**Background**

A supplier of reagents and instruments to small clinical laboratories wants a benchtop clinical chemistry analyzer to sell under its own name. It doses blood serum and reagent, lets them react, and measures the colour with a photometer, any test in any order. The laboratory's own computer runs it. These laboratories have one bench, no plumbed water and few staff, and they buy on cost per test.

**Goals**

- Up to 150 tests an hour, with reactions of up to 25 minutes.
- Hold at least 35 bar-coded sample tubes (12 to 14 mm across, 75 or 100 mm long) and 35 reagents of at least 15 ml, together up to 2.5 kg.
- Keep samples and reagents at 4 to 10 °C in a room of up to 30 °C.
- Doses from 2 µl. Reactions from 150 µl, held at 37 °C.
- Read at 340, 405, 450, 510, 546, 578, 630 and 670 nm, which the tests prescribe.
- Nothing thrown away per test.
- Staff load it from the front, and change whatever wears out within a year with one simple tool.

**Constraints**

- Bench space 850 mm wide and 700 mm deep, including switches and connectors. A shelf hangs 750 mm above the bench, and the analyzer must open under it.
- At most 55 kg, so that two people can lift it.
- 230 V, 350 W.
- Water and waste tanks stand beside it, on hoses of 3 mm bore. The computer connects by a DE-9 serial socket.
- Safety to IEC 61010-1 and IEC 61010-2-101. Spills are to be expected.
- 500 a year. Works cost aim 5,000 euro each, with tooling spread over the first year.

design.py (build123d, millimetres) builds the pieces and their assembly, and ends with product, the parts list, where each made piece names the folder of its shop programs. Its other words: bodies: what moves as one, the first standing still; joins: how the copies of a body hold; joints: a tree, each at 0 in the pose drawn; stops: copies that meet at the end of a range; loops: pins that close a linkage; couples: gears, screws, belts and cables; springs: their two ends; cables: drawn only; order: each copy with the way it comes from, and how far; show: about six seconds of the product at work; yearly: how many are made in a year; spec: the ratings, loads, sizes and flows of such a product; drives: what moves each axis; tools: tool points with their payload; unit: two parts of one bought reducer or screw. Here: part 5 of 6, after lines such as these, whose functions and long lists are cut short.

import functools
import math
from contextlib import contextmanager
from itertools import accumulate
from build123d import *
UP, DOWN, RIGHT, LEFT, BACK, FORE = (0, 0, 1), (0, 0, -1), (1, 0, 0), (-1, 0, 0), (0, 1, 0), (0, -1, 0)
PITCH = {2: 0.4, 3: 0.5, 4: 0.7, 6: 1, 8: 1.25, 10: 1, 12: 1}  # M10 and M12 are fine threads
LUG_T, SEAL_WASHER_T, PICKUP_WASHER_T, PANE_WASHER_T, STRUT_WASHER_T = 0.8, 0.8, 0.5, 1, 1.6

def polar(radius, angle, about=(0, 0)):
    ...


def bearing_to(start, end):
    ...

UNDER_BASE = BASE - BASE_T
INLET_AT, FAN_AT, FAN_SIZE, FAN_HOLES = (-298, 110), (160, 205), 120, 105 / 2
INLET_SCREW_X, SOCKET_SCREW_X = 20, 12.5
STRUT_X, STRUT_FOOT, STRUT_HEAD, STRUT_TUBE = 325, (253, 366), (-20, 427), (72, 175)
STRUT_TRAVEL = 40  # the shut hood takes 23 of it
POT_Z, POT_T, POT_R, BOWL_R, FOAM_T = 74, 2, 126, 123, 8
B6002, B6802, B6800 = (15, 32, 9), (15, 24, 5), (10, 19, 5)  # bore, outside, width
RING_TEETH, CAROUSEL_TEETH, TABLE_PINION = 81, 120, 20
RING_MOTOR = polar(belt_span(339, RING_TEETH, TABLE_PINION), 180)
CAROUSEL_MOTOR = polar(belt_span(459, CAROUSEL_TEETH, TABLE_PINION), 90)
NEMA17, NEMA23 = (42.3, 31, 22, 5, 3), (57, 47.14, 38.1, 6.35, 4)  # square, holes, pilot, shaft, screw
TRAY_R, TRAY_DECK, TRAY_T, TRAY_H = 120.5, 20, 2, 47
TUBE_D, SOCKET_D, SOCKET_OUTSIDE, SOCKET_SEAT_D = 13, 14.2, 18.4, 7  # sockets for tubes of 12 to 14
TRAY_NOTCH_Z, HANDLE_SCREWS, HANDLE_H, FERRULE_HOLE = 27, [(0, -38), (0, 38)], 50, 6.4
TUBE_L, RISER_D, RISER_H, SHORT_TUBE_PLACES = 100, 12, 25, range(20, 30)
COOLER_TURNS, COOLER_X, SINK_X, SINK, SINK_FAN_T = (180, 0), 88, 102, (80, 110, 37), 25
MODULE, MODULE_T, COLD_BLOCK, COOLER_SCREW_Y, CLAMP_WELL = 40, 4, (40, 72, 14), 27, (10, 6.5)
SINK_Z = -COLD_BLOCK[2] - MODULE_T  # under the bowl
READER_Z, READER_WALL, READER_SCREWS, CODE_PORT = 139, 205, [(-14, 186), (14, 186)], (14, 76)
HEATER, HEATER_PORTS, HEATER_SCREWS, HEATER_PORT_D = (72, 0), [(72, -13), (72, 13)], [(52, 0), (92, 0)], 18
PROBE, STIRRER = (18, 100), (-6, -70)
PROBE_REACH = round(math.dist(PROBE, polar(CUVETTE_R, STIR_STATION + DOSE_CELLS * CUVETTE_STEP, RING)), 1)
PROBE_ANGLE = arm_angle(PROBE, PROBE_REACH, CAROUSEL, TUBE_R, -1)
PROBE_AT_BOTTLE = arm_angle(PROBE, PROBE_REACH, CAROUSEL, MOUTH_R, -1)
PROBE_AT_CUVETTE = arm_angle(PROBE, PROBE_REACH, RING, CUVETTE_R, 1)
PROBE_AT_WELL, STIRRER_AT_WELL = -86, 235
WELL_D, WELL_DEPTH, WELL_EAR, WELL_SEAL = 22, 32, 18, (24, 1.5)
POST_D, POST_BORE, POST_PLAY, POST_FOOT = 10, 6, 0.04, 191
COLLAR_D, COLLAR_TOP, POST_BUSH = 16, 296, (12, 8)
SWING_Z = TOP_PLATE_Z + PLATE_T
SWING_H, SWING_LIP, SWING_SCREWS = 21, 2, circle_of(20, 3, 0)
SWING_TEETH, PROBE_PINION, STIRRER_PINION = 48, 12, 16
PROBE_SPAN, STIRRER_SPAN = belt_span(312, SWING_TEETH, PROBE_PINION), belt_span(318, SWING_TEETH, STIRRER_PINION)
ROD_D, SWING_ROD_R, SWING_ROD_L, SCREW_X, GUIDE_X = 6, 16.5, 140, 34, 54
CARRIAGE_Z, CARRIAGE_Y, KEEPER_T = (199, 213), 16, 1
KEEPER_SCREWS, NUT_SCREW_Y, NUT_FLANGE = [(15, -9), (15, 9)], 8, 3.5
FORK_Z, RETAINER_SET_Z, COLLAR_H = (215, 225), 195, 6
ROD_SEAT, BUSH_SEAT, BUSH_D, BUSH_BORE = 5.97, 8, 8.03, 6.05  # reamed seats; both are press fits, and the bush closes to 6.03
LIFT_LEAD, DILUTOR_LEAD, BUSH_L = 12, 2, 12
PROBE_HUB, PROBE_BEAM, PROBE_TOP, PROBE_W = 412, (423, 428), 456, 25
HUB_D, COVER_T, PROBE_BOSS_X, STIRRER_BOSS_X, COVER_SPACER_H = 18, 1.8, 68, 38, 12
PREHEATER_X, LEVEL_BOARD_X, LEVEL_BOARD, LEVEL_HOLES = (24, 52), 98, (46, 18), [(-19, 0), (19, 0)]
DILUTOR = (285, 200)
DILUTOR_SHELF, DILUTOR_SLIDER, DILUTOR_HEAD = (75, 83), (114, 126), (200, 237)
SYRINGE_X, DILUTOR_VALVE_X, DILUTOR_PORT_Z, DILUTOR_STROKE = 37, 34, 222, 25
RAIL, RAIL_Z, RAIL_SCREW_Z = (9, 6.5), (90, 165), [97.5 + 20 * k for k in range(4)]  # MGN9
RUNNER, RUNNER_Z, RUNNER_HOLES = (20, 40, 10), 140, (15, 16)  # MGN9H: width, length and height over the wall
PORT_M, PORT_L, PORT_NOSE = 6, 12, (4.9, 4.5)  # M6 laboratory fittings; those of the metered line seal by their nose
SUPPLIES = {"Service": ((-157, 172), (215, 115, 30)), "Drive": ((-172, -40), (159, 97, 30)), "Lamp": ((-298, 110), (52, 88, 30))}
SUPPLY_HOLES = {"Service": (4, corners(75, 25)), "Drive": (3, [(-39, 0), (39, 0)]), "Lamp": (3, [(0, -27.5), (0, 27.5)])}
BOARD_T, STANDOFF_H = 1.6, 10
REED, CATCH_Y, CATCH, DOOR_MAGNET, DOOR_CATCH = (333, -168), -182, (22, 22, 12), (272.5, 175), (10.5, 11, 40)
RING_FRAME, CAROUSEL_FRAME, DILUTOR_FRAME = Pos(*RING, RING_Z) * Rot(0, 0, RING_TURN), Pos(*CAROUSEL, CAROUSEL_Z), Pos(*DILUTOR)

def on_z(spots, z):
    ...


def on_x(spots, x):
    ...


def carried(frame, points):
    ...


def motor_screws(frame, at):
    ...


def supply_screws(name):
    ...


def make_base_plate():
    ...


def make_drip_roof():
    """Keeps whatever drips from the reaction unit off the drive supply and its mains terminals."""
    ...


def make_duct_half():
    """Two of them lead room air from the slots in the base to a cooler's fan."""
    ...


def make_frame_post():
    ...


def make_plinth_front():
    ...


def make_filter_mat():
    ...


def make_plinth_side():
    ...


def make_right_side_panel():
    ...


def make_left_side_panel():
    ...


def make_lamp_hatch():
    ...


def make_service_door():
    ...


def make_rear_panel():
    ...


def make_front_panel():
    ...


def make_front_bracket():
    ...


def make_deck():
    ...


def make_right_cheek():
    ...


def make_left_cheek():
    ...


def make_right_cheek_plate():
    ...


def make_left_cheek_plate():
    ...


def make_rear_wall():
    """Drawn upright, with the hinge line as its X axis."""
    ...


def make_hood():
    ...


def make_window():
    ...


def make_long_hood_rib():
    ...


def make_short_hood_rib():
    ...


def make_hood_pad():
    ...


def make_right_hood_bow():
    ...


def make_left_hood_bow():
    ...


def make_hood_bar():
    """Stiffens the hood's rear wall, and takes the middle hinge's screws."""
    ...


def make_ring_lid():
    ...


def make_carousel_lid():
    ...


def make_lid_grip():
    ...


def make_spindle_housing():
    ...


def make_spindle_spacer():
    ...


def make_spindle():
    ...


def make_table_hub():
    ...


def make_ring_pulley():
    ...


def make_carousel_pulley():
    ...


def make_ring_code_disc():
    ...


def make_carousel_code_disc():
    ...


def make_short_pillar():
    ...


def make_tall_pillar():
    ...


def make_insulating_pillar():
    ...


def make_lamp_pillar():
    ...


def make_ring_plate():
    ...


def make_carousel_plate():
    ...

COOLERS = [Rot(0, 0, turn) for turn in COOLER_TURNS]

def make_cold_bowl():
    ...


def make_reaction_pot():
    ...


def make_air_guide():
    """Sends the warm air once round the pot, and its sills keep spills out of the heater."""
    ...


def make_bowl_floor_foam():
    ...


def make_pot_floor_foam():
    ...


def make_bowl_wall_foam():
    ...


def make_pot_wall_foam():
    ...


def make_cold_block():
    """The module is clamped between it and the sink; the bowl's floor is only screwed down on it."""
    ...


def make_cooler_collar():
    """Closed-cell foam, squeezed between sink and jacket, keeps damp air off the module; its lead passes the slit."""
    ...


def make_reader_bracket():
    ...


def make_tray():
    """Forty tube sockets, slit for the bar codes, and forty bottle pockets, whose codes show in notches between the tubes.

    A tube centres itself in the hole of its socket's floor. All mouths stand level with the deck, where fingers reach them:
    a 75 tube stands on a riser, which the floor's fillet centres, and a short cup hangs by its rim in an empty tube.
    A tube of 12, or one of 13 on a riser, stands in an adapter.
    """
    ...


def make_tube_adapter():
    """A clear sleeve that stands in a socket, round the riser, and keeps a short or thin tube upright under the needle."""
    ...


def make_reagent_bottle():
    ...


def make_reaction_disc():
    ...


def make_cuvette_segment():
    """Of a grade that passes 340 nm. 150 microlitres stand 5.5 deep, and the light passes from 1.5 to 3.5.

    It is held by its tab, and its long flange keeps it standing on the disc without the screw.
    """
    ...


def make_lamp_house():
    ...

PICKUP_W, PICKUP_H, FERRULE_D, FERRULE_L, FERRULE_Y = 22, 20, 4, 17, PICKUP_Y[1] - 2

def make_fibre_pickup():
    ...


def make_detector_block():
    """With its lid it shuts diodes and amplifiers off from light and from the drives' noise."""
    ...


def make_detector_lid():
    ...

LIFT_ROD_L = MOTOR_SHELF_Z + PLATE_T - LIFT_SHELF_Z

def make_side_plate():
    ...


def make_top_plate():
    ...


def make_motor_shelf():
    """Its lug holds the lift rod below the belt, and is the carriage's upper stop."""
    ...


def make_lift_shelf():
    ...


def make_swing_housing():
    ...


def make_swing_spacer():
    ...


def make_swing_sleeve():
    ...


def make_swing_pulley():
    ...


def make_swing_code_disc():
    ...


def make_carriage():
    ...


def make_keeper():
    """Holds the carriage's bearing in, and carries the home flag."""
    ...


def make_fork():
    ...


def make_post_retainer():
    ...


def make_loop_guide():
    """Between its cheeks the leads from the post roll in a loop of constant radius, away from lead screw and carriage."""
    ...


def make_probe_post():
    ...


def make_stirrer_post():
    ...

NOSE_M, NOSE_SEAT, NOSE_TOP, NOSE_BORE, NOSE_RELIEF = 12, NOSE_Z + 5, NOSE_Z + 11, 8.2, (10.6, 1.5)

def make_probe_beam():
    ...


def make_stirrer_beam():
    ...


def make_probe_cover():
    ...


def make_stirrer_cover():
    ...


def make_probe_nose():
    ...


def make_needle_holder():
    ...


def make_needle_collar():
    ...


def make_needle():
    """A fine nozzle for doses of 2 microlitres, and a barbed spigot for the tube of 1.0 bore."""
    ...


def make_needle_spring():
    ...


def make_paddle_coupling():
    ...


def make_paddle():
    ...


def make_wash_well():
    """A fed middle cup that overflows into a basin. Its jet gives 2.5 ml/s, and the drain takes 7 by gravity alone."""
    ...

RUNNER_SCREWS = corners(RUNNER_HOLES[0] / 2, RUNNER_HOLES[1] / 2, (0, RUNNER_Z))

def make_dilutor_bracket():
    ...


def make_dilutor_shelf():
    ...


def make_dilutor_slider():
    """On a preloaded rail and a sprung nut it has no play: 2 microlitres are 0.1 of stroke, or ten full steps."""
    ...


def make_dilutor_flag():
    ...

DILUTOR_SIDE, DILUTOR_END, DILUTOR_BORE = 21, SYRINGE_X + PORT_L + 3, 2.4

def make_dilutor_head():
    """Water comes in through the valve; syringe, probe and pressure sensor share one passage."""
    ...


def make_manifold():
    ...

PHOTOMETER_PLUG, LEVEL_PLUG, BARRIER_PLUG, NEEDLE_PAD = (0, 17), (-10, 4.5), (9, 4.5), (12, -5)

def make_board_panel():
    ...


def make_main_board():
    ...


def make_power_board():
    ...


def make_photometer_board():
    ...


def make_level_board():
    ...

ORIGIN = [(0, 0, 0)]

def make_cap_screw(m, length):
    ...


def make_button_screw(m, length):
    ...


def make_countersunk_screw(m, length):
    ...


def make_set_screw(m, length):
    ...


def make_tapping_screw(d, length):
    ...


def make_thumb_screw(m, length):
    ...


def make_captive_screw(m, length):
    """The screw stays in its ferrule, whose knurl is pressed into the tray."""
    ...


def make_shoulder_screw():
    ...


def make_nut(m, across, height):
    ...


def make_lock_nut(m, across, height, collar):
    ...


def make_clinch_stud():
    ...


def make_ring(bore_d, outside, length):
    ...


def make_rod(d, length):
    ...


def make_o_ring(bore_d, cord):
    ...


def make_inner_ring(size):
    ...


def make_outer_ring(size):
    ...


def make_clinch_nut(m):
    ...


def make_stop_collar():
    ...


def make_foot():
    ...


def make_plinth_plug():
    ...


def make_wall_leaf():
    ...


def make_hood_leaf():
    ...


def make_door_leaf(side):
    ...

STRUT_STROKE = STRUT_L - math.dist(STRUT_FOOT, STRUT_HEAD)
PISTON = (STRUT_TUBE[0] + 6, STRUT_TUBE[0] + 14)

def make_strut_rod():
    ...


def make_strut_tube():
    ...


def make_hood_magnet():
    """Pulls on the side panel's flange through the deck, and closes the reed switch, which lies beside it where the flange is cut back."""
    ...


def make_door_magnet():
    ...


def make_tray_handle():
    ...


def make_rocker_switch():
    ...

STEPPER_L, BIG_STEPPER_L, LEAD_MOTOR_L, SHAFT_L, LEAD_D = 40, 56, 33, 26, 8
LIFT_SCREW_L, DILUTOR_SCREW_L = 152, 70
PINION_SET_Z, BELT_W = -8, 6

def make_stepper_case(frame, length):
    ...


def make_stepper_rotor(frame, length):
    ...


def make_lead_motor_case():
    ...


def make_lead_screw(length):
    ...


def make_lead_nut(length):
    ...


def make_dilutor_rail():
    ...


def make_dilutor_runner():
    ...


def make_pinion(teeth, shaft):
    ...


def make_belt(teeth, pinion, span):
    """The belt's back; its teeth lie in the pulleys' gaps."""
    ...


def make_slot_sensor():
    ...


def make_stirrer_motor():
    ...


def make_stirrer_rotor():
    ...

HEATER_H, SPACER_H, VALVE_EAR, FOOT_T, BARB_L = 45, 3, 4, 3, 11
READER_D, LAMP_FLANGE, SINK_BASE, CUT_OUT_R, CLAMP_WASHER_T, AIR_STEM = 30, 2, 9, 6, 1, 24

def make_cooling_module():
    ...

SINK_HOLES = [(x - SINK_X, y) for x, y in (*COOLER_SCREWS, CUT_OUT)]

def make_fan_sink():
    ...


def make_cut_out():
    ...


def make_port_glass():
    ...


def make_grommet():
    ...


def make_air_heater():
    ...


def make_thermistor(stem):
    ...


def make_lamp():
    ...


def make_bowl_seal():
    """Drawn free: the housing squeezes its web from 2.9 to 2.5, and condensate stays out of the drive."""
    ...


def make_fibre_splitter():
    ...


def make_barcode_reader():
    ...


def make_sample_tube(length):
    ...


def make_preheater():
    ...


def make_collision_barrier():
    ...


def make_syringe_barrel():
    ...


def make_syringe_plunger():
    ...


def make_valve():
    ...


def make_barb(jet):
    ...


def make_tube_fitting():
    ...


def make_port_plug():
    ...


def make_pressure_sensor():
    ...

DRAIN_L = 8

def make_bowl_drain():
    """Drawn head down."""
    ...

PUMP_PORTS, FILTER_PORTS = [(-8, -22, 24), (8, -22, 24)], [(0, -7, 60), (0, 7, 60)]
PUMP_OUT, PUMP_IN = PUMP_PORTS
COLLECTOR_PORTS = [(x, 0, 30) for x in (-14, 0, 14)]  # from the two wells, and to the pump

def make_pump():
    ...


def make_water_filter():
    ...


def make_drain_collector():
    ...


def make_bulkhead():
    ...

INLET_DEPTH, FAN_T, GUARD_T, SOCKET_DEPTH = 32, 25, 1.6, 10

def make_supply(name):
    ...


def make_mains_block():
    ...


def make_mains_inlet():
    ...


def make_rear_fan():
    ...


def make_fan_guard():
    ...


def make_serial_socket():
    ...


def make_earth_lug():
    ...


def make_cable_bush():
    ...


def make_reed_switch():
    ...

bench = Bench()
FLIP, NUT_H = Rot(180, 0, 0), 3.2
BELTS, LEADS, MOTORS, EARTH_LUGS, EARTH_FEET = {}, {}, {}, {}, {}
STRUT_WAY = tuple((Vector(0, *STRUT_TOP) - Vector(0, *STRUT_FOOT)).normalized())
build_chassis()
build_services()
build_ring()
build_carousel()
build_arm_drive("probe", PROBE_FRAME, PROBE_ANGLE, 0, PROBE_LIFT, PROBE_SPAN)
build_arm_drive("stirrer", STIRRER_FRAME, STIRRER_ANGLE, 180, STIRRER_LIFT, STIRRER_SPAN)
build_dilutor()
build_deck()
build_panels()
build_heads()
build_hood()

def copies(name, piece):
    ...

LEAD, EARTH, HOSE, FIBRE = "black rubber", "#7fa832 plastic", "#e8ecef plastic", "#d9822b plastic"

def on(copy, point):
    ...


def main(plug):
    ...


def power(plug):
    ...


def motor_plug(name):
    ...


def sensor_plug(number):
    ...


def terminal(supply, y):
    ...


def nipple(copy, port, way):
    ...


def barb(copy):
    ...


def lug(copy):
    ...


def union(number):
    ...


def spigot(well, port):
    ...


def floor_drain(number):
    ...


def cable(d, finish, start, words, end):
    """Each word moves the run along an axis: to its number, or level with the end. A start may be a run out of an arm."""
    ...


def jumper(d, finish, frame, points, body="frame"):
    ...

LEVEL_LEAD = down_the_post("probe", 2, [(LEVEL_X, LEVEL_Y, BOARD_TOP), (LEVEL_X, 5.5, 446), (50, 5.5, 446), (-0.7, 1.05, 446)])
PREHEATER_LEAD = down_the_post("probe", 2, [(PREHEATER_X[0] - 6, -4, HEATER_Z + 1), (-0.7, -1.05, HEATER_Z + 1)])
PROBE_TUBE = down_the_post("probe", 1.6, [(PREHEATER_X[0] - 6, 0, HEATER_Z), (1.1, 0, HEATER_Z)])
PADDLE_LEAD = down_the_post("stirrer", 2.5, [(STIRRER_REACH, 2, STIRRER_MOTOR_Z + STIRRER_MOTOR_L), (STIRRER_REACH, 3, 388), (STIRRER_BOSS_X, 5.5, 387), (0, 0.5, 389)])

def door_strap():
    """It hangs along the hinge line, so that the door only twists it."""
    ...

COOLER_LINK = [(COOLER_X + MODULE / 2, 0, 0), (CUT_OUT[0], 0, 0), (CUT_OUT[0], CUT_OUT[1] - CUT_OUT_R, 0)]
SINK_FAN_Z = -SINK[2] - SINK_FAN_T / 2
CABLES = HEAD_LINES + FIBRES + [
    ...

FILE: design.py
    cable(6, LEAD, on("Mains block-1", (0, -10, 12)), "y160 z102 y x28 z x", on("Rocker switch-1", (8, 0, -22))),
    cable(6, LEAD, on("Rocker switch-1", (-8, 0, -22)), "x68 z86 x28 y x z", terminal("Drive", -30)),
    cable(6, LEAD, terminal("Drive", -12), "z86 x y z", terminal("Lamp", -24)),
    # earth straps
    door_strap(),
    cable(3, EARTH, lug(EARTH_LUGS["right side"]), "x324 y x344 z82 x z", lug(EARTH_FEET["right side"])),
    cable(3, EARTH, lug(EARTH_LUGS["left side"]), "x y z", lug(EARTH_FEET["left side"])),
    cable(3, EARTH, lug(EARTH_LUGS["rear"]), "y x-324 z62 x z", lug(EARTH_FEET["rear"])),
    cable(3, EARTH, lug(EARTH_LUGS["deck"]), "z78 y20 z58 y z", lug(EARTH_FEET["deck"])),
    cable(3, EARTH, lug(EARTH_LUGS["right plinth"]), "x z78 y z", lug(EARTH_FEET["right plinth"])),
    cable(3, EARTH, lug(EARTH_LUGS["left plinth"]), "x z78 y z", lug(EARTH_FEET["left plinth"])),
    # low-voltage rails
    cable(5, LEAD, terminal("Service", 0), "z x-192 y212 x y", power("supply")),
    cable(5, LEAD, terminal("Drive", 30), "z74 x-284 y180 x z y", main("supply")),
    cable(4, LEAD, terminal("Lamp", 4), "z226 y224 x z y", on("Lamp-1", (0, 0, 8))),
    cable(5, LEAD, main("link"), "y220 x-160 z x y", power("link")),
    cable(2.5, LEAD, main("lamp"), "y144 x y z", terminal("Lamp", 18)),
    # water and waste; each pump sucks at PUMP_IN
    cable(5, HOSE, union(1), "y z154 x z", nipple("Water filter-1", FILTER_PORTS[1], UP)),
    cable(5, HOSE, nipple("Water filter-1", FILTER_PORTS[0], UP), "z130 y168 x260 z x y", nipple("Pump-3", PUMP_IN, FORE)),
    cable(5, HOSE, nipple("Pump-3", PUMP_OUT, FORE), "y84 x36 z94 y z x", barb("Barb-2")),
    cable(5, HOSE, barb("Jet barb-1"), "y52 z118 x-92 y-164 x y z", spigot(2, 0)),
    cable(5, HOSE, barb("Jet barb-2"), "y52 z86 x y z", spigot(1, 0)),
    cable(5, HOSE, barb("Barb-1"), "y124 z x y", barb("Barb-3")),
    cable(1.6, HOSE, PROBE_TUBE, "z130 x152 y240 x z y", barb("Tube fitting-1")),
    cable(6, HOSE, spigot(2, 1), "z98 y x z", nipple("Drain collector-1", COLLECTOR_PORTS[0], UP)),
    cable(6, HOSE, spigot(1, 1), "z150 y-124 x y z", nipple("Drain collector-1", COLLECTOR_PORTS[1], UP)),
    cable(5, HOSE, nipple("Drain collector-1", COLLECTOR_PORTS[2], UP), "z106 x152 y160 x z y", nipple("Pump-1", PUMP_IN, FORE)),
    cable(5, HOSE, nipple("Pump-1", PUMP_OUT, FORE), "y168 z x156 y236 x y", union(3)),
    cable(5, HOSE, floor_drain(2), "z102 y152 x104 z x y", nipple("Pump-2", PUMP_IN, FORE)),
    cable(5, HOSE, nipple("Pump-2", PUMP_OUT, FORE), "y168 z106 y208 z154 y248 x z y", union(2)),
    cable(5, HOSE, floor_drain(1), "z154 y208 x z y", union(4)),  # it only falls
    # motors
    cable(4, LEAD, main("ring"), "y220 z134 y-8 x-304 y z x", motor_plug("ring")),
    cable(4, LEAD, main("stirrer lift"), "y140 x-40 z110 y-168 x z y", motor_plug("stirrer lift")),
    cable(4, LEAD, main("stirrer swing"), "y228 z130 x-188 y-172 x y-224 z y", motor_plug("stirrer swing")),
    cable(4, LEAD, main("carousel"), "y220 z110 x52 z y x", motor_plug("carousel")),
    cable(4, LEAD, main("probe lift"), "y200 z98 x z y", motor_plug("probe lift")),
    cable(4, LEAD, main("probe swing"), "y212 z142 x y252 z y", motor_plug("probe swing")),
    cable(4, LEAD, main("dilutor"), "y228 x-28 y260 z x348 y x", motor_plug("dilutor")),
    cable(2.5, LEAD, PADDLE_LEAD, "z y36 x-236 y224 x y", power("paddle")),
    # heaters, coolers, fans, valves and pumps
    cable(2, LEAD, PREHEATER_LEAD, "z x y", power("preheater")),
    cable(4, LEAD, power("air heater"), "y232 x-252 z178 y-8 x y z", on("Air heater-1", (*HEATER, -HEATER_H))),
    cable(2.5, LEAD, power("blower"), "y228 z182 y x z", on("Air heater-1", (HEATER[0], 15, -HEATER_H))),
    cable(3, LEAD, power("Cooling module-1"), "y228 z78 y x28 z x", on("Cut-out-1", (CUT_OUT_R, 0, 4))),
    cable(3, LEAD, power("Cooling module-2"), "y72 x4 z x336 y x", on("Cut-out-2", (CUT_OUT_R, 0, 4))),
    *[jumper(2, LEAD, CAROUSEL_FRAME * Pos(0, 0, POT_Z + SINK_Z + MODULE_T / 2) * cooler, COOLER_LINK) for cooler in COOLERS],
    cable(2.5, LEAD, power("Fan sink-1"), "y208 z122 x z y", on("Fan sink-1", (0, -SINK[0] / 2, SINK_FAN_Z))),
    cable(2.5, LEAD, power("Fan sink-2"), "y108 z70 x z y", on("Fan sink-2", (0, SINK[0] / 2, SINK_FAN_Z))),
    cable(2.5, LEAD, power("window"), "y216 x84 z y104 x y", carried(CAROUSEL_FRAME, [(0, BOWL_R + POT_T, READER_Z - CODE_PORT[1] / 2 + 3)])[0]),
    cable(2.5, LEAD, power("Rear fan-1"), "y228 z x-12 y252 x84 y x", on("Rear fan-1", (-FAN_SIZE / 2, 0, FAN_T / 2))),
    cable(2.5, LEAD, power("Valve-1"), "y72 z102 y x z", on("Valve-1", (0, 0, 28))),
    cable(2.5, LEAD, power("Valve-2"), "y228 z102 y60 x y z", on("Valve-2", (0, 0, 28))),
    cable(2.5, LEAD, power("Valve-3"), "y228 z102 y76 x y z", on("Valve-3", (0, 0, 28))),
    cable(2.5, LEAD, power("Valve-4"), "y224 z278 x y z", on("Valve-4", (0, 0, 28))),
    cable(2.5, LEAD, power("Pump-1"), "y232 z118 y192 x y z", on("Pump-1", (0, 4, 64))),
    cable(2.5, LEAD, power("Pump-2"), "y232 z90 y188 z122 x y z", on("Pump-2", (0, 4, 64))),
    cable(2.5, LEAD, power("Pump-3"), "y216 z166 y192 z126 x y z", on("Pump-3", (0, 4, 64))),
    # sensors and sockets
    cable(2.5, LEAD, main("Slot sensor-1"), "y216 z126 x-184 y x z", sensor_plug(1)),
    cable(2.5, LEAD, main("Slot sensor-2"), "y204 x-176 z130 y x z", sensor_plug(2)),
    cable(2.5, LEAD, main("Slot sensor-3"), "y212 z110 x z42 y z", sensor_plug(3)),
    cable(2.5, LEAD, main("Slot sensor-4"), "y220 x-28 y32 z58 x y z", sensor_plug(4)),
    cable(2.5, LEAD, main("Slot sensor-5"), "y232 z146 x-12 y200 x20 y z x", sensor_plug(5)),
    cable(2.5, LEAD, main("Slot sensor-6"), "y220 z278 x68 y z226 x z", sensor_plug(6)),
    cable(2.5, LEAD, main("Slot sensor-7"), "y232 z226 x-32 y x z", sensor_plug(7)),
    cable(2.5, LEAD, main("Slot sensor-8"), "y224 z162 y196 x-84 y-172 x-20 y z x", sensor_plug(8)),
    cable(2.5, LEAD, main("Slot sensor-9"), "y224 x-64 z226 y x z", sensor_plug(9)),
    cable(2.5, LEAD, main("Slot sensor-10"), "y228 z214 x-16 y-44 x y z", sensor_plug(10)),
    cable(2.5, LEAD, main("Slot sensor-11"), "y z234 x-60 z262 x284 z x", sensor_plug(11)),
    cable(2, LEAD, LEVEL_LEAD, "z x y", main("level")),
    cable(2.5, LEAD, main("pot"), "y204 x z214 y z", on("Air thermistor-1", (0, 0, 10))),
    cable(2.5, LEAD, power("bowl"), "y188 z138 x y z", on("Thermistor-1", (0, 0, 10))),
    cable(2.5, LEAD, main("pressure"), "y228 z278 y252 x z206 y z", (DILUTOR[0] + DILUTOR_END + 5, DILUTOR[1], DILUTOR_PORT_Z - 6)),
    cable(2.5, LEAD, main("reed"), "y220 z278 y128 x y-120 z254 y z", on("Reed switch-1", (0, 0, -6))),
    cable(2.5, LEAD, main("door"), "y216 z270 x y z", on("Door magnet-1", (4, 0, DOOR_CATCH[2] / 2))),
    cable(3, LEAD, main("photometer"), "y204 z y-120 x y", on("Photometer board-1", (*PHOTOMETER_PLUG, BOARD_T))),
    cable(3, LEAD, main("reader"), "y z262 x48 z x", on("Barcode reader-1", (-20, -READER_D / 2, 0))),
    cable(3, LEAD, main("host"), "y232 x-16 z218 y264 z x y", on("Serial socket-1", (0, 0, SOCKET_DEPTH))),
    cable(3, LEAD, main("floats"), "y232 z270 x y256 z y", on("Serial socket-2", (0, 0, SOCKET_DEPTH))),
]


if __name__ == "__main__":
    assembly = Compound(children=[
        *copies("Base plate", make_base_plate()),  # Base plate
        *copies("Plinth front", make_plinth_front()),  # Plinth front
        *copies("Filter mat", make_filter_mat()),  # Filter mat
        *copies("Plinth side", make_plinth_side()),  # Plinth side
        *copies("Plinth plug", make_plinth_plug()),  # Plinth plug
        *copies("Plinth stud", make_clinch_stud()),  # Plinth stud
        *copies("Earth lug", make_earth_lug()),  # Earth lug
        *copies("Lock nut M4", make_lock_nut(4, 7, NUT_H, 1.8)),  # Lock nut M4
        *copies("Button screw M4x8", make_button_screw(4, 8)),  # Button screw M4x8
        *copies("Frame post", make_frame_post()),  # Frame post
        *copies("Cap screw M4x16", make_cap_screw(4, 16)),  # Cap screw M4x16
        *copies("Foot", make_foot()),  # Foot
        *copies("Foot nut", make_nut(8, 13, 4)),  # Foot nut
        *copies("Service supply", make_supply("Service")),  # Service supply
        *copies("Cap screw M4x10", make_cap_screw(4, 10)),  # Cap screw M4x10
        *copies("Drive supply", make_supply("Drive")),  # Drive supply
        *copies("Cap screw M3x10", make_cap_screw(3, 10)),  # Cap screw M3x10
        *copies("Lamp supply", make_supply("Lamp")),  # Lamp supply
        *copies("Mains block", make_mains_block()),  # Mains block
        *copies("Cap screw M3x8", make_cap_screw(3, 8)),  # Cap screw M3x8
        *copies("Nut M4", make_nut(4, 7, NUT_H)),  # Nut M4
        *copies("Drip roof", make_drip_roof()),  # Drip roof
        *copies("Duct half", make_duct_half()),  # Duct half
        *copies("Cap screw M4x8", make_cap_screw(4, 8)),  # Cap screw M4x8
        *copies("Pump", make_pump()),  # Pump
        *copies("Water filter", make_water_filter()),  # Water filter
        *copies("Drain collector", make_drain_collector()),  # Drain collector
        *copies("Manifold", make_manifold()),  # Manifold
        *copies("Valve", make_valve()),  # Valve
        *copies("Jet barb", make_barb(0.5)),  # Jet barb
        *copies("Barb", make_barb(2)),  # Barb
        *copies("Port plug", make_port_plug()),  # Port plug
        *copies("Ring plate", make_ring_plate()),  # Ring plate
        *copies("Fibre splitter", make_fibre_splitter()),  # Fibre splitter
        *copies("Detector block", make_detector_block()),  # Detector block
        *copies("Filter", make_rod(8, 4)),  # Filter
        *copies("Grommet", make_grommet()),  # Grommet
        *copies("Board spacer", make_ring(3.2, 6, SPACER_H)),  # Board spacer
        *copies("Photometer board", make_photometer_board()),  # Photometer board
        *copies("Detector lid", make_detector_lid()),  # Detector lid
        *copies("Cap screw M4x12", make_cap_screw(4, 12)),  # Cap screw M4x12
        *copies("Spindle housing", make_spindle_housing()),  # Spindle housing
        *copies("Outer ring 6002", make_outer_ring(B6002)),  # Outer ring 6002
        *copies("Inner ring 6002", make_inner_ring(B6002)),  # Inner ring 6002
        *copies("Spindle spacer", make_spindle_spacer()),  # Spindle spacer
        *copies("Spindle", make_spindle()),  # Spindle
        *copies("Insulating pillar", make_insulating_pillar()),  # Insulating pillar
        *copies("Ring pulley", make_ring_pulley()),  # Ring pulley
        *copies("Ring code disc", make_ring_code_disc()),  # Ring code disc
        *copies("Cap screw M3x6", make_cap_screw(3, 6)),  # Cap screw M3x6
        *copies("Set screw M4x10", make_set_screw(4, 10)),  # Set screw M4x10
        *copies("Slot sensor", make_slot_sensor()),  # Slot sensor
        *copies("Stepper 17 case", make_stepper_case(NEMA17, STEPPER_L)),  # Stepper 17 case
        *copies("Stepper 17 rotor", make_stepper_rotor(NEMA17, STEPPER_L)),  # Stepper 17 rotor
        *copies("Ring pinion", make_pinion(TABLE_PINION, NEMA17[3])),  # Ring pinion
        *copies("Set screw M3x4", make_set_screw(3, 4)),  # Set screw M3x4
        *copies("Ring belt", make_belt(RING_TEETH, TABLE_PINION, math.hypot(*RING_MOTOR))),  # Ring belt
        *copies("Tall pillar", make_tall_pillar()),  # Tall pillar
        *copies("Button screw M4x12", make_button_screw(4, 12)),  # Button screw M4x12
        *copies("Reaction pot", make_reaction_pot()),  # Reaction pot
        *copies("Fibre pickup", make_fibre_pickup()),  # Fibre pickup
        *copies("Pickup washer", make_ring(3.2, 7, PICKUP_WASHER_T)),  # Pickup washer
        *copies("Fibre ferrule", make_rod(FERRULE_D, FERRULE_L)),  # Fibre ferrule
        *copies("Set screw M3x5", make_set_screw(3, 5)),  # Set screw M3x5
        *copies("Air heater", make_air_heater()),  # Air heater
        *copies("Air guide", make_air_guide()),  # Air guide
        *copies("Cap screw M3x35", make_cap_screw(3, 35)),  # Cap screw M3x35
        *copies("Button screw M3x8", make_button_screw(3, 8)),  # Button screw M3x8
        *copies("Air thermistor", make_thermistor(AIR_STEM)),  # Air thermistor
        *copies("Thermistor", make_thermistor(8)),  # Thermistor
        *copies("Seal washer", make_ring(4.3, 9, SEAL_WASHER_T)),  # Seal washer
        *copies("Pot floor foam", make_pot_floor_foam()),  # Pot floor foam
        *copies("Pot wall foam", make_pot_wall_foam()),  # Pot wall foam
        *copies("Button screw M4x10", make_button_screw(4, 10)),  # Button screw M4x10
        *copies("Table hub", make_table_hub()),  # Table hub
        *copies("Dowel", make_rod(3, 10)),  # Dowel
        *copies("Set screw M4x8", make_set_screw(4, 8)),  # Set screw M4x8
        *copies("Lamp pillar", make_lamp_pillar()),  # Lamp pillar
        *copies("Lamp house", make_lamp_house()),  # Lamp house
        *copies("Lens", make_rod(9.96, 4)),  # Lens
        *copies("Lamp", make_lamp()),  # Lamp
        *copies("Thumb screw M3x6", make_thumb_screw(3, 6)),  # Thumb screw M3x6
        *copies("Cap screw M4x40", make_cap_screw(4, 40)),  # Cap screw M4x40
        *copies("Reaction disc", make_reaction_disc()),  # Reaction disc
        *copies("Carousel plate", make_carousel_plate()),  # Carousel plate
        *copies("Carousel pulley", make_carousel_pulley()),  # Carousel pulley
        *copies("Carousel code disc", make_carousel_code_disc()),  # Carousel code disc
        *copies("Stepper 23 case", make_stepper_case(NEMA23, BIG_STEPPER_L)),  # Stepper 23 case
        *copies("Stepper 23 rotor", make_stepper_rotor(NEMA23, BIG_STEPPER_L)),  # Stepper 23 rotor
        *copies("Carousel pinion", make_pinion(TABLE_PINION, NEMA23[3])),  # Carousel pinion
        *copies("Carousel belt", make_belt(CAROUSEL_TEETH, TABLE_PINION, math.hypot(*CAROUSEL_MOTOR))),  # Carousel belt
        *copies("Short pillar", make_short_pillar()),  # Short pillar
        *copies("Cold bowl", make_cold_bowl()),  # Cold bowl
        *copies("Port glass", make_port_glass()),  # Port glass
        *copies("Bowl seal", make_bowl_seal()),  # Bowl seal
        *copies("Bowl drain", make_bowl_drain()),  # Bowl drain
        *copies("Drain nut", make_nut(6, 10, 3.2)),  # Drain nut
        *copies("Bowl floor foam", make_bowl_floor_foam()),  # Bowl floor foam
        *copies("Bowl wall foam", make_bowl_wall_foam()),  # Bowl wall foam
        *copies("Cold block", make_cold_block()),  # Cold block
        *copies("Cooling module", make_cooling_module()),  # Cooling module
        *copies("Fan sink", make_fan_sink()),  # Fan sink
        *copies("Cut-out", make_cut_out()),  # Cut-out
        *copies("Cooler collar", make_cooler_collar()),  # Cooler collar
        *copies("Clamp washer", make_ring(4.3, 9, CLAMP_WASHER_T)),  # Clamp washer
        *copies("Cooler screw M4x20", make_cap_screw(4, 20)),  # Cooler screw M4x20
        *copies("Bowl screw M4x12", make_button_screw(4, 12)),  # Bowl screw M4x12
        *copies("Reader bracket", make_reader_bracket()),  # Reader bracket
        *copies("Barcode reader", make_barcode_reader()),  # Barcode reader
        *copies("Loop guide", make_loop_guide()),  # Loop guide
        *copies("Lift shelf", make_lift_shelf()),  # Lift shelf
        *copies("Lift motor", make_lead_motor_case()),  # Lift motor
        *copies("Lift screw", make_lead_screw(LIFT_SCREW_L)),  # Lift screw
        *copies("Lift nut", make_lead_nut(24)),  # Lift nut
        *copies("Lift rod", make_rod(ROD_D, LIFT_ROD_L)),  # Lift rod
        *copies("Stop collar", make_stop_collar()),  # Stop collar
        *copies("Set screw M3x3", make_set_screw(3, 3)),  # Set screw M3x3
        *copies("Carriage", make_carriage()),  # Carriage
        *copies("Bush", make_ring(BUSH_BORE, BUSH_D, BUSH_L)),  # Bush
        *copies("Outer ring 6800", make_outer_ring(B6800)),  # Outer ring 6800
        *copies("Inner ring 6800", make_inner_ring(B6800)),  # Inner ring 6800
        *copies("Keeper", make_keeper()),  # Keeper
        *copies("Cap screw M3x20", make_cap_screw(3, 20)),  # Cap screw M3x20
        *copies("Probe post", make_probe_post()),  # Probe post
        *copies("Cable bush", make_cable_bush()),  # Cable bush
        *copies("Fork", make_fork()),  # Fork
        *copies("Set screw M4x5", make_set_screw(4, 5)),  # Set screw M4x5
        *copies("Post retainer", make_post_retainer()),  # Post retainer
        *copies("Side plate", make_side_plate()),  # Side plate
        *copies("Motor shelf", make_motor_shelf()),  # Motor shelf
        *copies("Probe pinion", make_pinion(PROBE_PINION, NEMA17[3])),  # Probe pinion
        *copies("Probe belt", make_belt(SWING_TEETH, PROBE_PINION, PROBE_SPAN)),  # Probe belt
        *copies("Top plate", make_top_plate()),  # Top plate
        *copies("Swing housing", make_swing_housing()),  # Swing housing
        *copies("Outer ring 6802", make_outer_ring(B6802)),  # Outer ring 6802
        *copies("Inner ring 6802", make_inner_ring(B6802)),  # Inner ring 6802
        *copies("Swing spacer", make_swing_spacer()),  # Swing spacer
        *copies("Swing sleeve", make_swing_sleeve()),  # Swing sleeve
        *copies("Post bush", make_ring(POST_D, POST_BUSH[0] + 0.03, POST_BUSH[1])),  # Post bush
        *copies("Swing pulley", make_swing_pulley()),  # Swing pulley
        *copies("Guide rod", make_rod(ROD_D, SWING_ROD_L)),  # Guide rod
        *copies("Swing code disc", make_swing_code_disc()),  # Swing code disc
        *copies("Stirrer post", make_stirrer_post()),  # Stirrer post
        *copies("Stirrer pinion", make_pinion(STIRRER_PINION, NEMA17[3])),  # Stirrer pinion
        *copies("Stirrer belt", make_belt(SWING_TEETH, STIRRER_PINION, STIRRER_SPAN)),  # Stirrer belt
        *copies("Dilutor shelf", make_dilutor_shelf()),  # Dilutor shelf
        *copies("Dilutor motor", make_lead_motor_case()),  # Dilutor motor
        *copies("Dilutor screw", make_lead_screw(DILUTOR_SCREW_L)),  # Dilutor screw
        *copies("Dilutor nut", make_lead_nut(24)),  # Dilutor nut
        *copies("Cap screw M3x12", make_cap_screw(3, 12)),  # Cap screw M3x12
        *copies("Dilutor slider", make_dilutor_slider()),  # Dilutor slider
        *copies("Dilutor flag", make_dilutor_flag()),  # Dilutor flag
        *copies("Cap screw M3x16", make_cap_screw(3, 16)),  # Cap screw M3x16
        *copies("Dilutor head", make_dilutor_head()),  # Dilutor head
        *copies("Tube fitting", make_tube_fitting()),  # Tube fitting
        *copies("Pressure sensor", make_pressure_sensor()),  # Pressure sensor
        *copies("Syringe barrel", make_syringe_barrel()),  # Syringe barrel
        *copies("Syringe plunger", make_syringe_plunger()),  # Syringe plunger
        *copies("Dilutor bracket", make_dilutor_bracket()),  # Dilutor bracket
        *copies("Dilutor rail", make_dilutor_rail()),  # Dilutor rail
        *copies("Dilutor runner", make_dilutor_runner()),  # Dilutor runner
        *copies("Board panel", make_board_panel()),  # Board panel
        *copies("Standoff", make_ring(3, 4.2, STANDOFF_H)),  # Standoff
        *copies("Main board", make_main_board()),  # Main board
        *copies("Power board", make_power_board()),  # Power board
        *copies("Button screw M4x6", make_button_screw(4, 6)),  # Button screw M4x6
        *copies("Cap screw M4x6", make_cap_screw(4, 6)),  # Cap screw M4x6
        *copies("Deck", make_deck()),  # Deck
        *copies("Clinch nut M4", make_clinch_nut(4)),  # Clinch nut M4
        *copies("Clinch stud", make_clinch_stud()),  # Clinch stud
        *copies("Wash well", make_wash_well()),  # Wash well
        *copies("Well seal", make_o_ring(*WELL_SEAL)),  # Well seal
        *copies("Reed switch", make_reed_switch()),  # Reed switch
        *copies("Countersunk screw M4x12", make_countersunk_screw(4, 12)),  # Countersunk screw M4x12
        *copies("Front panel", make_front_panel()),  # Front panel
        *copies("Front bracket", make_front_bracket()),  # Front bracket
        *copies("Door magnet", make_door_magnet()),  # Door magnet
        *copies("Right side panel", make_right_side_panel()),  # Right side panel
        *copies("Rocker switch", make_rocker_switch()),  # Rocker switch
        *copies("Service door", make_service_door()),  # Service door
        *copies("Panel leaf", make_door_leaf(-1)),  # Panel leaf
        *copies("Door leaf", make_door_leaf(1)),  # Door leaf
        *copies("Left side panel", make_left_side_panel()),  # Left side panel
        *copies("Lamp hatch", make_lamp_hatch()),  # Lamp hatch
        *copies("Rear panel", make_rear_panel()),  # Rear panel
        *copies("Clinch nut M3", make_clinch_nut(3)),  # Clinch nut M3
        *copies("Mains inlet", make_mains_inlet()),  # Mains inlet
        *copies("Rear fan", make_rear_fan()),  # Rear fan
        *copies("Fan guard", make_fan_guard()),  # Fan guard
        *copies("Button screw M4x35", make_button_screw(4, 35)),  # Button screw M4x35
        *copies("Serial socket", make_serial_socket()),  # Serial socket
        *copies("Button screw M3x6", make_button_screw(3, 6)),  # Button screw M3x6
        *copies("Bulkhead", make_bulkhead()),  # Bulkhead
        *copies("Bulkhead nut", make_nut(10, 16, 5)),  # Bulkhead nut
        *copies("Cuvette segment", make_cuvette_segment()),  # Cuvette segment
        *copies("Tray", make_tray()),  # Tray
        *copies("Tray handle", make_tray_handle()),  # Tray handle
        *copies("Thumb screw M4x8", make_captive_screw(4, 8)),  # Thumb screw M4x8
        *copies("Reagent bottle", make_reagent_bottle()),  # Reagent bottle
        *copies("Sample tube", make_sample_tube(TUBE_L)),  # Sample tube
        *copies("Tube riser", make_ring(SOCKET_SEAT_D, RISER_D, RISER_H)),  # Tube riser
        *copies("Tube adapter", make_tube_adapter()),  # Tube adapter
        *copies("Short tube", make_sample_tube(TUBE_L - RISER_H)),  # Short tube
        *copies("Ring lid", make_ring_lid()),  # Ring lid
        *copies("Lid grip", make_lid_grip()),  # Lid grip
        *copies("Carousel lid", make_carousel_lid()),  # Carousel lid
        *copies("Probe beam", make_probe_beam()),  # Probe beam
        *copies("Needle spring", make_needle_spring()),  # Needle spring
        *copies("Needle", make_needle()),  # Needle
        *copies("Needle collar", make_needle_collar()),  # Needle collar
        *copies("Needle holder", make_needle_holder()),  # Needle holder
        *copies("Probe nose", make_probe_nose()),  # Probe nose
        *copies("Preheater", make_preheater()),  # Preheater
        *copies("Button screw M3x10", make_button_screw(3, 10)),  # Button screw M3x10
        *copies("Collision barrier", make_collision_barrier()),  # Collision barrier
        *copies("Level board", make_level_board()),  # Level board
        *copies("Cover spacer", make_ring(3.2, 6, COVER_SPACER_H)),  # Cover spacer
        *copies("Probe cover", make_probe_cover()),  # Probe cover
        *copies("Tapping screw 2.9x25", make_tapping_screw(2.9, 25)),  # Tapping screw 2.9x25
        *copies("Stirrer beam", make_stirrer_beam()),  # Stirrer beam
        *copies("Stirrer motor", make_stirrer_motor()),  # Stirrer motor
        *copies("Stirrer rotor", make_stirrer_rotor()),  # Stirrer rotor
        *copies("Paddle coupling", make_paddle_coupling()),  # Paddle coupling
        *copies("Set screw M2x2", make_set_screw(2, 2)),  # Set screw M2x2
        *copies("Paddle", make_paddle()),  # Paddle
        *copies("Stirrer cover", make_stirrer_cover()),  # Stirrer cover
        *copies("Tapping screw 2.9x13", make_tapping_screw(2.9, 13)),  # Tapping screw 2.9x13
        *copies("Right cheek plate", make_right_cheek_plate()),  # Right cheek plate
        *copies("Left cheek plate", make_left_cheek_plate()),  # Left cheek plate
        *copies("Rear wall", make_rear_wall()),  # Rear wall
        *copies("Wall leaf", make_wall_leaf()),  # Wall leaf
        *copies("Hood leaf", make_hood_leaf()),  # Hood leaf
        *copies("Hood", make_hood()),  # Hood
        *copies("Window", make_window()),  # Window
        *copies("Pane washer", make_ring(3.2, 7, PANE_WASHER_T)),  # Pane washer
        *copies("Long hood rib", make_long_hood_rib()),  # Long hood rib
        *copies("Short hood rib", make_short_hood_rib()),  # Short hood rib
        *copies("Hood pad", make_hood_pad()),  # Hood pad
        *copies("Right hood bow", make_right_hood_bow()),  # Right hood bow
        *copies("Tapping screw 3.5x13", make_tapping_screw(3.5, 13)),  # Tapping screw 3.5x13
        *copies("Left hood bow", make_left_hood_bow()),  # Left hood bow
        *copies("Hood magnet", make_hood_magnet()),  # Hood magnet
        *copies("Hood bar", make_hood_bar()),  # Hood bar

        *copies("Strut washer", make_ring(6.4, 18, STRUT_WASHER_T)),  # Strut washer
        *copies("Strut rod", make_strut_rod()),  # Strut rod
        *copies("Strut tube", make_strut_tube()),  # Strut tube
        *copies("Strut nut", make_lock_nut(6, 10, 5.2, 1.8)),  # Strut nut
        *copies("Shoulder screw", make_shoulder_screw()),  # Shoulder screw
        *copies("Right cheek", make_right_cheek()),  # Right cheek
        *copies("Left cheek", make_left_cheek()),  # Left cheek
    ])


# ---------------------------------------------------------------- product
WHITE_PAINT, WHITE, IVORY, GREY_PAINT, BLACK = "#f1f1f1 paint", "#f1f1f1 plastic", "#e6e4d8 plastic", "#77787a paint", "black plastic"
STEEL, SHEET, BAR, STAINLESS = "steel DC01", "aluminium 5052-H32", "aluminium 6061-T6", "stainless steel 304"
MADE = {  # material and finish: pieces
    (STEEL, GREY_PAINT): ["Plinth front", "Plinth side"],
    (STEEL, WHITE_PAINT): ["Right side panel", "Left side panel", "Service door", "Rear panel", "Hood bar"],
    ("structural steel S355", WHITE_PAINT): ["Rear wall", "Right cheek plate", "Left cheek plate", "Right hood bow", "Left hood bow"],
    ("galvanised steel DX51D", "zinc steel"): ["Front bracket", "Board panel", "Reader bracket", "Drip roof", "Duct half", "Detector lid"],
    (STEEL, "zinc steel"): ["Side plate", "Dilutor bracket"],
    (SHEET, WHITE_PAINT): ["Deck"],
    (SHEET, "aluminium"): ["Base plate", "Ring plate", "Carousel plate", "Reaction disc"],
    ("aluminium 3003-H14", "aluminium"): ["Cold bowl", "Reaction pot"],
    (BAR, "aluminium"): ["Frame post", "Short pillar", "Tall pillar", "Lamp pillar", "Spindle housing", "Spindle spacer", "Table hub", "Ring pulley", "Carousel pulley",
                         "Cold block", "Top plate", "Motor shelf", "Lift shelf", "Swing housing", "Swing spacer", "Swing pulley", "Carriage",
                         "Dilutor shelf", "Dilutor slider"],
    (BAR, "#e6e4d8 paint"): ["Probe beam", "Stirrer beam"],
    (BAR, "black anodised aluminium"): ["Lamp house", "Fibre pickup", "Detector block"],
    (STAINLESS, "stainless steel"): ["Ring code disc", "Carousel code disc", "Swing code disc", "Keeper", "Dilutor flag", "Probe post",
                                     "Stirrer post", "Needle spring"],
    ("stainless steel 316", "stainless steel"): ["Needle", "Needle collar", "Paddle"],
    ("stainless steel 303", "stainless steel"): ["Spindle", "Paddle coupling"],
    ("brass C360", "brass"): ["Swing sleeve", "Fork", "Post retainer"],
    ("ABS", WHITE): ["Hood", "Front panel", "Right cheek", "Left cheek", "Long hood rib", "Short hood rib", "Hood pad", "Lamp hatch", "Loop guide"],
    ("ABS", IVORY): ["Ring lid", "Carousel lid", "Lid grip", "Probe cover", "Stirrer cover", "Tray"],
    ("acetal (POM)", WHITE): ["Insulating pillar", "Probe nose", "Needle holder"],
    ("acrylic", "#b9aca6 clear"): ["Window"],
    ("acrylic", "clear"): ["Cuvette segment", "Manifold", "Dilutor head"],
    ("PETG", "clear"): ["Tube adapter"],
    ("PP", IVORY): ["Wash well"],
    ("PA12", WHITE): ["Air guide"],
    ("HDPE", WHITE): ["Reagent bottle"],
    ("foam", "black foam"): ["Bowl floor foam", "Bowl wall foam", "Pot floor foam", "Pot wall foam", "Cooler collar", "Filter mat"],
    ("FR4", "green plastic"): ["Main board", "Power board", "Photometer board", "Level board"],
}
SCREWS = {"Cap": "ISO4762", "Button": "ISO7380", "Countersunk": "ISO10642", "Set": "ISO4026", "Tapping": "TAPPING"}
STANDARD = {name: f"{SCREWS[name.split()[0]]} {name.split()[-1]}" for name in bench.places if " screw " in name and name.split()[0] in SCREWS}
STANDARD |= {f"{side} ring {number}": f"BEARING {number}" for side in ("Inner", "Outer") for number in (6002, 6800, 6802)}
STANDARD |= {"Lock nut M4": "ISO10511 M4", "Strut nut": "ISO7040 M6", "Foot nut": "ISO4035 M8", "Bulkhead nut": "ISO4035 M10x1", "Dowel": "ISO2338 3x10"}
STANDARD |= {"Clinch nut M3": "CLINCH M3", "Clinch nut M4": "CLINCH M4", "Standoff": "STANDOFF M3x10", "Seal washer": "NYLON M4", "Pickup washer": "NYLON M3"}
RUSTPROOF = {"Bowl screw M4x12": "ISO7380 M4x12", "Cooler screw M4x20": "ISO4762 M4x20", "Nut M4": "ISO4032 M4", "Drain nut": "ISO4035 M6"}


def threads(points, way, m, depth, male=False):
    return [{"male": male, "d": m, "pitch": PITCH[m], "from": list(p), "to": list(Vector(p) + Vector(way) * depth)} for p in points]


def stud(m, length):
    return threads(ORIGIN, DOWN, m, length, True)


def bought(name, material, finish, grams, tapped=None, **more):
    return {"bought": name, "material": material, "finish": finish, "grams": grams, **({"threads": tapped} if tapped else {}), **more}


def motor_threads(frame):
    return threads(on_z(motor_screws(frame, (0, 0)), 0), DOWN, frame[4], 2 * frame[4] - 0.5)


def pinion_entry(name):
    return bought(f"timing pulley {name}", "aluminium", "aluminium", 7, threads([(7, 0, PINION_SET_Z)], LEFT, 3, 4))


def lead_motor_entries(kind, lead, screw_grams, nut, nut_grams):
    name = f"NEMA 17 stepper 24 V 1.2 A 0.28 N m with lead screw 8 x {lead} and {nut}"
    return {
        f"{kind} motor": bought(name, "steel", "blackened steel", 190, motor_threads(NEMA17)),
        f"{kind} screw": bought(name, "stainless steel", "stainless steel", screw_grams),
        f"{kind} nut": bought(name, "brass", "brass", nut_grams, threads([(0, s * NUT_SCREW_Y, 0) for s in (-1, 1)], DOWN, 3, NUT_FLANGE)),
    }


def supply_entry(name, rating, grams):
    (x, y), _ = SUPPLIES[name]
    return bought(f"enclosed switching power supply, 100-240 V in, {rating}", "aluminium", "aluminium", grams, threads([(u - x, v - y, 0) for u, v in supply_screws(name)], UP, SUPPLY_HOLES[name][0], 6))


STEPPER17, STEPPER23 = "NEMA 17 stepper motor 24 V 1.5 A 0.4 N m", "NEMA 23 stepper motor 24 V 2 A 1 N m, flange tapped M4"
GAS_STRUT = f"gas strut 6/15 with eye ends, stroke {STRUT_TRAVEL}, 90 N, long tube for a progression of 1.15"
HOOD_HINGE, DOOR_HINGE = "steel flap hinge 46 wide, one leaf to weld on", "steel weld-on hinge 22 wide"
STIR_MOTOR, SYRINGE = "DC motor 12 x 22, 24 V 0.1 A 3000 rpm", "glass syringe 500 microlitres, M6 tip with PTFE sealing nose, PTFE plunger seal"
RAIL_UNIT, NOSED_STUD = "miniature linear guide MGN9H, light preload, rail 75 tapped M4 from below", stud(PORT_M, PORT_L - PORT_NOSE[1])
BOUGHT = {
    "Foot": bought("rubber foot 28 x 32 with M8 stud", "rubber", "black rubber", 28, threads([(0, 0, UNDER_BASE)], UP, 8, 10, True)),
    "Plinth plug": bought("blanking plug for a 13 mm hole", "LDPE", WHITE, 0.6),
    "Thumb screw M3x6": bought("DIN 653 knurled screw M3x6", "stainless steel", "stainless steel", 2.7, stud(3, 6)),
    "Thumb screw M4x8": bought("captive knurled screw M4x8 in a press-in ferrule for a 6.4 hole", "stainless steel", "stainless steel", 9, threads([(0, 0, -TRAY_T)], DOWN, 4, 8 - TRAY_T, True)),
    "Tray handle": bought("bow handle 76 x 50, tapped M4", "aluminium", "aluminium", 20, threads(on_z(HANDLE_SCREWS, 0), UP, 4, 12)),
    "Tube riser": bought("nylon spacer 7 x 12 x 25", "nylon", WHITE, 2.1),
    "Clamp washer": bought("DIN 6796 conical spring washer M4, 4.3 x 9 x 1", "stainless steel", "stainless steel", 0.4),
    "Shoulder screw": bought("ISO 7379 shoulder screw 8 x 20, M6", "steel", "blackened steel", 15, stud(6, 11)),
    "Stop collar": bought("set collar 6 x 12 x 6, tapped M3", "steel", "zinc steel", 4, threads([(0, 6, COLLAR_H / 2)], FORE, 3, 3)),
    "Lift rod": bought(f"hardened ground shaft 6 h6 x {LIFT_ROD_L}", "hardened steel", "chrome", 33),
    "Guide rod": bought(f"hardened ground shaft 6 h6 x {SWING_ROD_L}", "hardened steel", "chrome", 31),
    "Bush": bought("oiled sintered bronze bush 6 E7 x 8 r7 x 12", "sintered bronze", "bronze", 2),
    "Post bush": bought("dry-running PTFE-lined bronze bush 10 x 12 x 8", "bronze", "bronze", 2),
    "Board spacer": bought("nylon spacer 3.2 x 6 x 3", "nylon", WHITE, 0.1),
    "Cover spacer": bought("nylon spacer 3.2 x 6 x 12", "nylon", WHITE, 0.3),
    "Pane washer": bought("nylon washer 3.2 x 7 x 1", "nylon", WHITE, 0.04),
    "Strut washer": bought("ISO 7093 large washer M6, 6.4 x 18 x 1.6", "steel", "zinc steel", 2.8),
    "Cable bush": bought("ribbed nylon cable bush for a 6 mm hole", "nylon", BLACK, 0.1),
    "Grommet": bought("EPDM grommet, bore 3, for a 10 mm hole in 2 mm sheet", "rubber EPDM", "black rubber", 0.6),
    "Earth lug": bought("angled crimp ring lug M4, toothed", "copper", "zinc steel", 1),
    "Bowl seal": bought("EPDM grommet, bore 41, for a 47 mm hole in 2 mm sheet", "rubber EPDM", "black rubber", 3),
    "Wall leaf": bought(HOOD_HINGE, "steel", "steel", 20),
    "Hood leaf": bought(HOOD_HINGE, "steel", "steel", 30),
    "Panel leaf": bought(DOOR_HINGE, "steel", WHITE_PAINT, 7),
    "Door leaf": bought(DOOR_HINGE, "steel", WHITE_PAINT, 5),
    "Strut rod": bought(GAS_STRUT, "steel", "blackened steel", 35),
    "Strut tube": bought(GAS_STRUT, "steel", "black paint", 110),
    "Door magnet": bought("magnetic door catch with built-in reed switch 24 V 0.5 A", "ABS", WHITE, 12),
    "Hood magnet": bought("NdFeB catch magnet 20 x 10 in an ABS case", "ABS", WHITE, 26),
    "Reed switch": bought("cased reed switch 24 V 0.5 A", "ABS", WHITE, 3),
    "Rocker switch": bought("lit double-pole rocker switch 22 x 30, 250 V 16 A, snap-in", "PA6", "#1f7a55 plastic", 14),
    "Stepper 17 case": bought(STEPPER17, "steel", "blackened steel", 220, motor_threads(NEMA17)),
    "Stepper 17 rotor": bought(STEPPER17, "steel", "steel", 65),
    "Stepper 23 case": bought(STEPPER23, "steel", "blackened steel", 510, motor_threads(NEMA23)),
    "Stepper 23 rotor": bought(STEPPER23, "steel", "steel", 190),
    **lead_motor_entries("Lift", LIFT_LEAD, 107, "sprung anti-backlash nut, drag 15 mN m", 20),
    **lead_motor_entries("Dilutor", DILUTOR_LEAD, 75, "sprung anti-backlash nut, preload 20 N", 20),
    "Dilutor rail": bought(RAIL_UNIT, "stainless steel", "stainless steel", 28, threads([(0, 0, z) for z in RAIL_SCREW_Z], RIGHT, 4, RAIL[1])),
    "Dilutor runner": bought(RAIL_UNIT, "stainless steel", "stainless steel", 26, threads(on_x(RUNNER_SCREWS, RUNNER[2]), LEFT, 3, 3)),
    "Ring pinion": pinion_entry("3M, 20 teeth, bore 5"),
    "Carousel pinion": pinion_entry("3M, 20 teeth, bore 6.35"),
    "Probe pinion": pinion_entry("3M, 12 teeth, bore 5"),
    "Stirrer pinion": pinion_entry("3M, 16 teeth, bore 5"),
    "Ring belt": bought("timing belt 339-3M-6", "rubber", "black rubber", 5),
    "Carousel belt": bought("timing belt 459-3M-6", "rubber", "black rubber", 7),
    "Probe belt": bought("timing belt 312-3M-6", "rubber", "black rubber", 5),
    "Stirrer belt": bought("timing belt 318-3M-6", "rubber", "black rubber", 5),
    "Slot sensor": bought("slotted optical sensor 5 V 15 mA, 5 mm gap", "PBT", BLACK, 3),
    "Stirrer motor": bought(STIR_MOTOR, "steel", "steel", 7),
    "Stirrer rotor": bought(STIR_MOTOR, "steel", "steel", 3),
    "Cooling module": bought("thermoelectric module 40 x 40, 12 V 3 A 36 W", "ceramic", WHITE, 22),
    "Fan sink": bought("finned heat sink 80 x 110, 0.3 K/W, with fan 24 V 3 W", "aluminium", "aluminium", 560, threads(on_z(SINK_HOLES, 0), DOWN, 4, SINK_BASE - 0.4)),
    "Cut-out": bought("thermal cut-out on an M4 stud, opens at 70 C, 24 V 5 A", "brass", "brass", 4, stud(4, 6)),
    "Air heater": bought("PTC air heater 24 V 50 W with thermostat and thermal fuse, and a blower 24 V 2 W on its own lead", "PBT", BLACK, 110, threads(on_z(HEATER_SCREWS, 0), DOWN, 3, 8)),
    "Thermistor": bought("NTC thermistor 10 k, B 3435, in an M4 stud", "stainless steel", "stainless steel", 3, stud(4, 8)),
    "Air thermistor": bought("NTC air probe 10 k, B 3435, 0.1 K, stem 24 on an M4 stud", "stainless steel", "stainless steel", 3.5, stud(4, 8)),
    "Preheater": bought("in-line liquid heater 24 V 10 W with thermostat at 40 C and thermal fuse", "aluminium", "aluminium", 18, threads([(x, 0, 0) for x in PREHEATER_X], UP, 3, 5.5)),
    "Collision barrier": bought("miniature light barrier 5 V 15 mA", "PBT", BLACK, 1),
    "Lamp": bought("halogen lamp 12 V 20 W on a prefocus flange, 2000 h", "ceramic", "steel", 14),
    "Lens": bought("fused silica lens 10 x 4", "glass", "clear", 0.7),
    "Filter": bought("interference filter 8 x 4 (340, 405, 450, 510, 546, 578, 630, 670 nm)", "glass", "clear", 0.5),
    "Fibre splitter": bought("quartz fibre bundle, 1 to 8", "aluminium", "black paint", 45, threads(ORIGIN, UP, 4, 8)),
    "Fibre ferrule": bought("quartz fibre bundle's end ferrule 4 x 17", "stainless steel", "stainless steel", 1.3),
    "Port glass": bought("anti-mist heated glass window 76 x 14 x 2, 24 V 1.5 W, self-limiting", "glass", "clear", 5),
    "Barcode reader": bought("fixed barcode scan module 5 V 0.2 A, scan angle 70 degrees", "zinc", BLACK, 45, threads([(x, 0, 0) for x, _ in READER_SCREWS], FORE, 3, 6)),
    "Sample tube": bought("sample tube 13 x 100", "PS", "clear", 3.5, prop=True),
    "Short tube": bought("sample tube 13 x 75", "PS", "clear", 2.6, prop=True),
    "Syringe barrel": bought(SYRINGE, "glass", "clear", 9, threads(ORIGIN, UP, PORT_M, PORT_L - PORT_NOSE[1], True)),
    "Syringe plunger": bought(SYRINGE, "stainless steel", "stainless steel", 11, threads([(0, 0, DILUTOR_SLIDER[1] - DILUTOR_HEAD[0])], UP, 3, 5.5)),
    "Valve": bought("manifold solenoid valve 2/2, 24 V 2.5 W, lifts off its seat at 5 bar, with EPDM face seal", "PPS", BLACK, 30),
    "Barb": bought("hose barb M6 for 3 mm bore, with EPDM seal", "stainless steel 316", "stainless steel", 4, stud(PORT_M, PORT_L)),
    "Jet barb": bought("hose barb M6 for 3 mm bore with a 0.5 orifice, with EPDM seal", "stainless steel 316", "stainless steel", 4, stud(PORT_M, PORT_L)),
    "Tube fitting": bought("flat-bottom fitting M6 for 1.6 mm tube, with ETFE sealing ferrule", "stainless steel 316", "stainless steel", 7, NOSED_STUD),
    "Port plug": bought("blanking plug M6, with EPDM seal", "stainless steel 316", "stainless steel", 4, stud(PORT_M, PORT_L)),
    "Bowl drain": bought("flat-headed drain M6 for 3 mm bore, with EPDM seal", "stainless steel 316", "stainless steel", 3, threads(ORIGIN, UP, PORT_M, DRAIN_L, True)),
    "Pressure sensor": bought("flush pressure sensor M6, 5 V, -1 to 10 bar, with PTFE sealing nose", "stainless steel 316", "stainless steel", 12, NOSED_STUD),
    "Pump": bought("diaphragm pump 24 V 6 W, 0.3 l/min, with bypass valve at 2 bar", "PP", BLACK, 150),
    "Water filter": bought("water filter 50 micron on a foot", "PP", WHITE, 45),
    "Drain collector": bought("three-way drain chamber", "PP", WHITE, 20),
    "Bulkhead": bought("bulkhead hose union M10x1 for 3 mm bore", "PP", WHITE, 3, stud(10, 11)),
    "Service supply": supply_entry("Service", "24 V 8.8 A 200 W", 700),
    "Drive supply": supply_entry("Drive", "24 V 6.5 A 150 W", 480),
    "Lamp supply": supply_entry("Lamp", "12 V 3.3 A 40 W for halogen lamps, with soft start, constant-current limit and remote on", 230),
    "Mains block": bought("covered terminal block, 3 ways, 250 V 16 A", "PA6", BLACK, 20),
    "Mains inlet": bought("IEC C14 inlet with switch, fuse T4A and filter, 250 V", "PA6", BLACK, 60),
    "Rear fan": bought("fan 120 x 25, 24 V 3 W", "PBT", BLACK, 160),
    "Fan guard": bought("wire finger guard for a 120 fan", "steel", "chrome", 35),
    "Serial socket": bought("D-sub socket DE-9 with M3 inserts", "steel", "zinc steel", 8, threads([(s * SOCKET_SCREW_X, 0, 0) for s in (-1, 1)], UP, 3, 5)),
}
PIECES = {name: {"folder": name.lower().replace(" ", "_"), "material": material, "finish": finish} for (material, finish), names in MADE.items() for name in names}
PIECES |= {name: {"bought": size} for name, size in STANDARD.items()} | BOUGHT
PIECES |= {name: {"bought": size, "material": "stainless steel A2", "finish": "stainless steel"} for name, size in RUSTPROOF.items()}
PIECES |= {name: {"bought": "STUD M4x10", "finish": finish} for name, finish in (("Clinch stud", WHITE_PAINT), ("Plinth stud", GREY_PAINT))}
PIECES["Well seal"] = {"bought": "ORING 24x1.5", "material": "rubber EPDM", "finish": "black rubber"}
PIECES["Probe beam"]["threads"] = threads([(PROBE_REACH, 0, NOSE_SEAT)], UP, NOSE_M, PROBE_BEAM[0] - NOSE_SEAT)
PIECES["Probe nose"]["threads"] = threads([(0, 0, NOSE_TOP)], DOWN, NOSE_M, NOSE_TOP - NOSE_SEAT - NOSE_RELIEF[1], True)


def joint(name, kind, on, moves, place, axis=UP, **more):
    return {"name": name, "type": kind, "on": on, "moves": moves, "at": list(place), "axis": list(axis), **more}


def rotor_joint(name):
    piece, number = MOTORS[name][1].rsplit("-", 1)
    return joint(f"{name} motor", "hinge", "frame", f"{name} rotor", bench.places[piece][int(number) - 1].position)


def arm_joints(name, post, angle, sweep, lift):
    return [
        joint(f"{name} swing", "hinge", "frame", f"{name} sleeve", (*post, SWING_Z + SWING_H / 2), range=[round(a - angle, 2) for a in sweep]),
        joint(f"{name} post", "slide", f"{name} sleeve", f"{name} arm", (*post, SWING_Z), range=[-lift, 0]),
        joint(f"{name} lift", "slide", "frame", f"{name} carriage", (*post, CARRIAGE_Z[1]), range=[-lift, 0]),
    ]


def strut_joints(side, name):
    foot = (side * STRUT_X, *STRUT_FOOT)
    return [
        joint(f"{name} strut pivot", "hinge", "frame", f"{name} strut rod", foot, RIGHT),
        joint(f"{name} strut", "slide", f"{name} strut rod", f"{name} strut tube", Vector(foot) + Vector(STRUT_WAY) * PISTON[0], STRUT_WAY, range=[-round(STRUT_STROKE + 0.2, 2), 0]),
    ]


def drive(name, rated, peak, speed):
    return {"joint": name, "by": MOTORS[name], "rated": rated, "peak": peak, "speed": speed}


LEAD_OF = {"probe lift": LIFT_LEAD, "stirrer lift": LIFT_LEAD, "dilutor": DILUTOR_LEAD}
TO_BOTTLE, TO_CUVETTE, TO_WELL = (round(a - PROBE_ANGLE, 2) for a in (PROBE_AT_BOTTLE, PROBE_AT_CUVETTE, PROBE_AT_WELL))


def presenting(centre, phase, count, probe_angle, places):
    """The turn of a table that brings a place under the needle, so many places on."""
    pitch = 360 / count
    return round((bearing_to(centre, polar(PROBE_REACH, probe_angle, PROBE)) - phase) % pitch + places * pitch, 2)
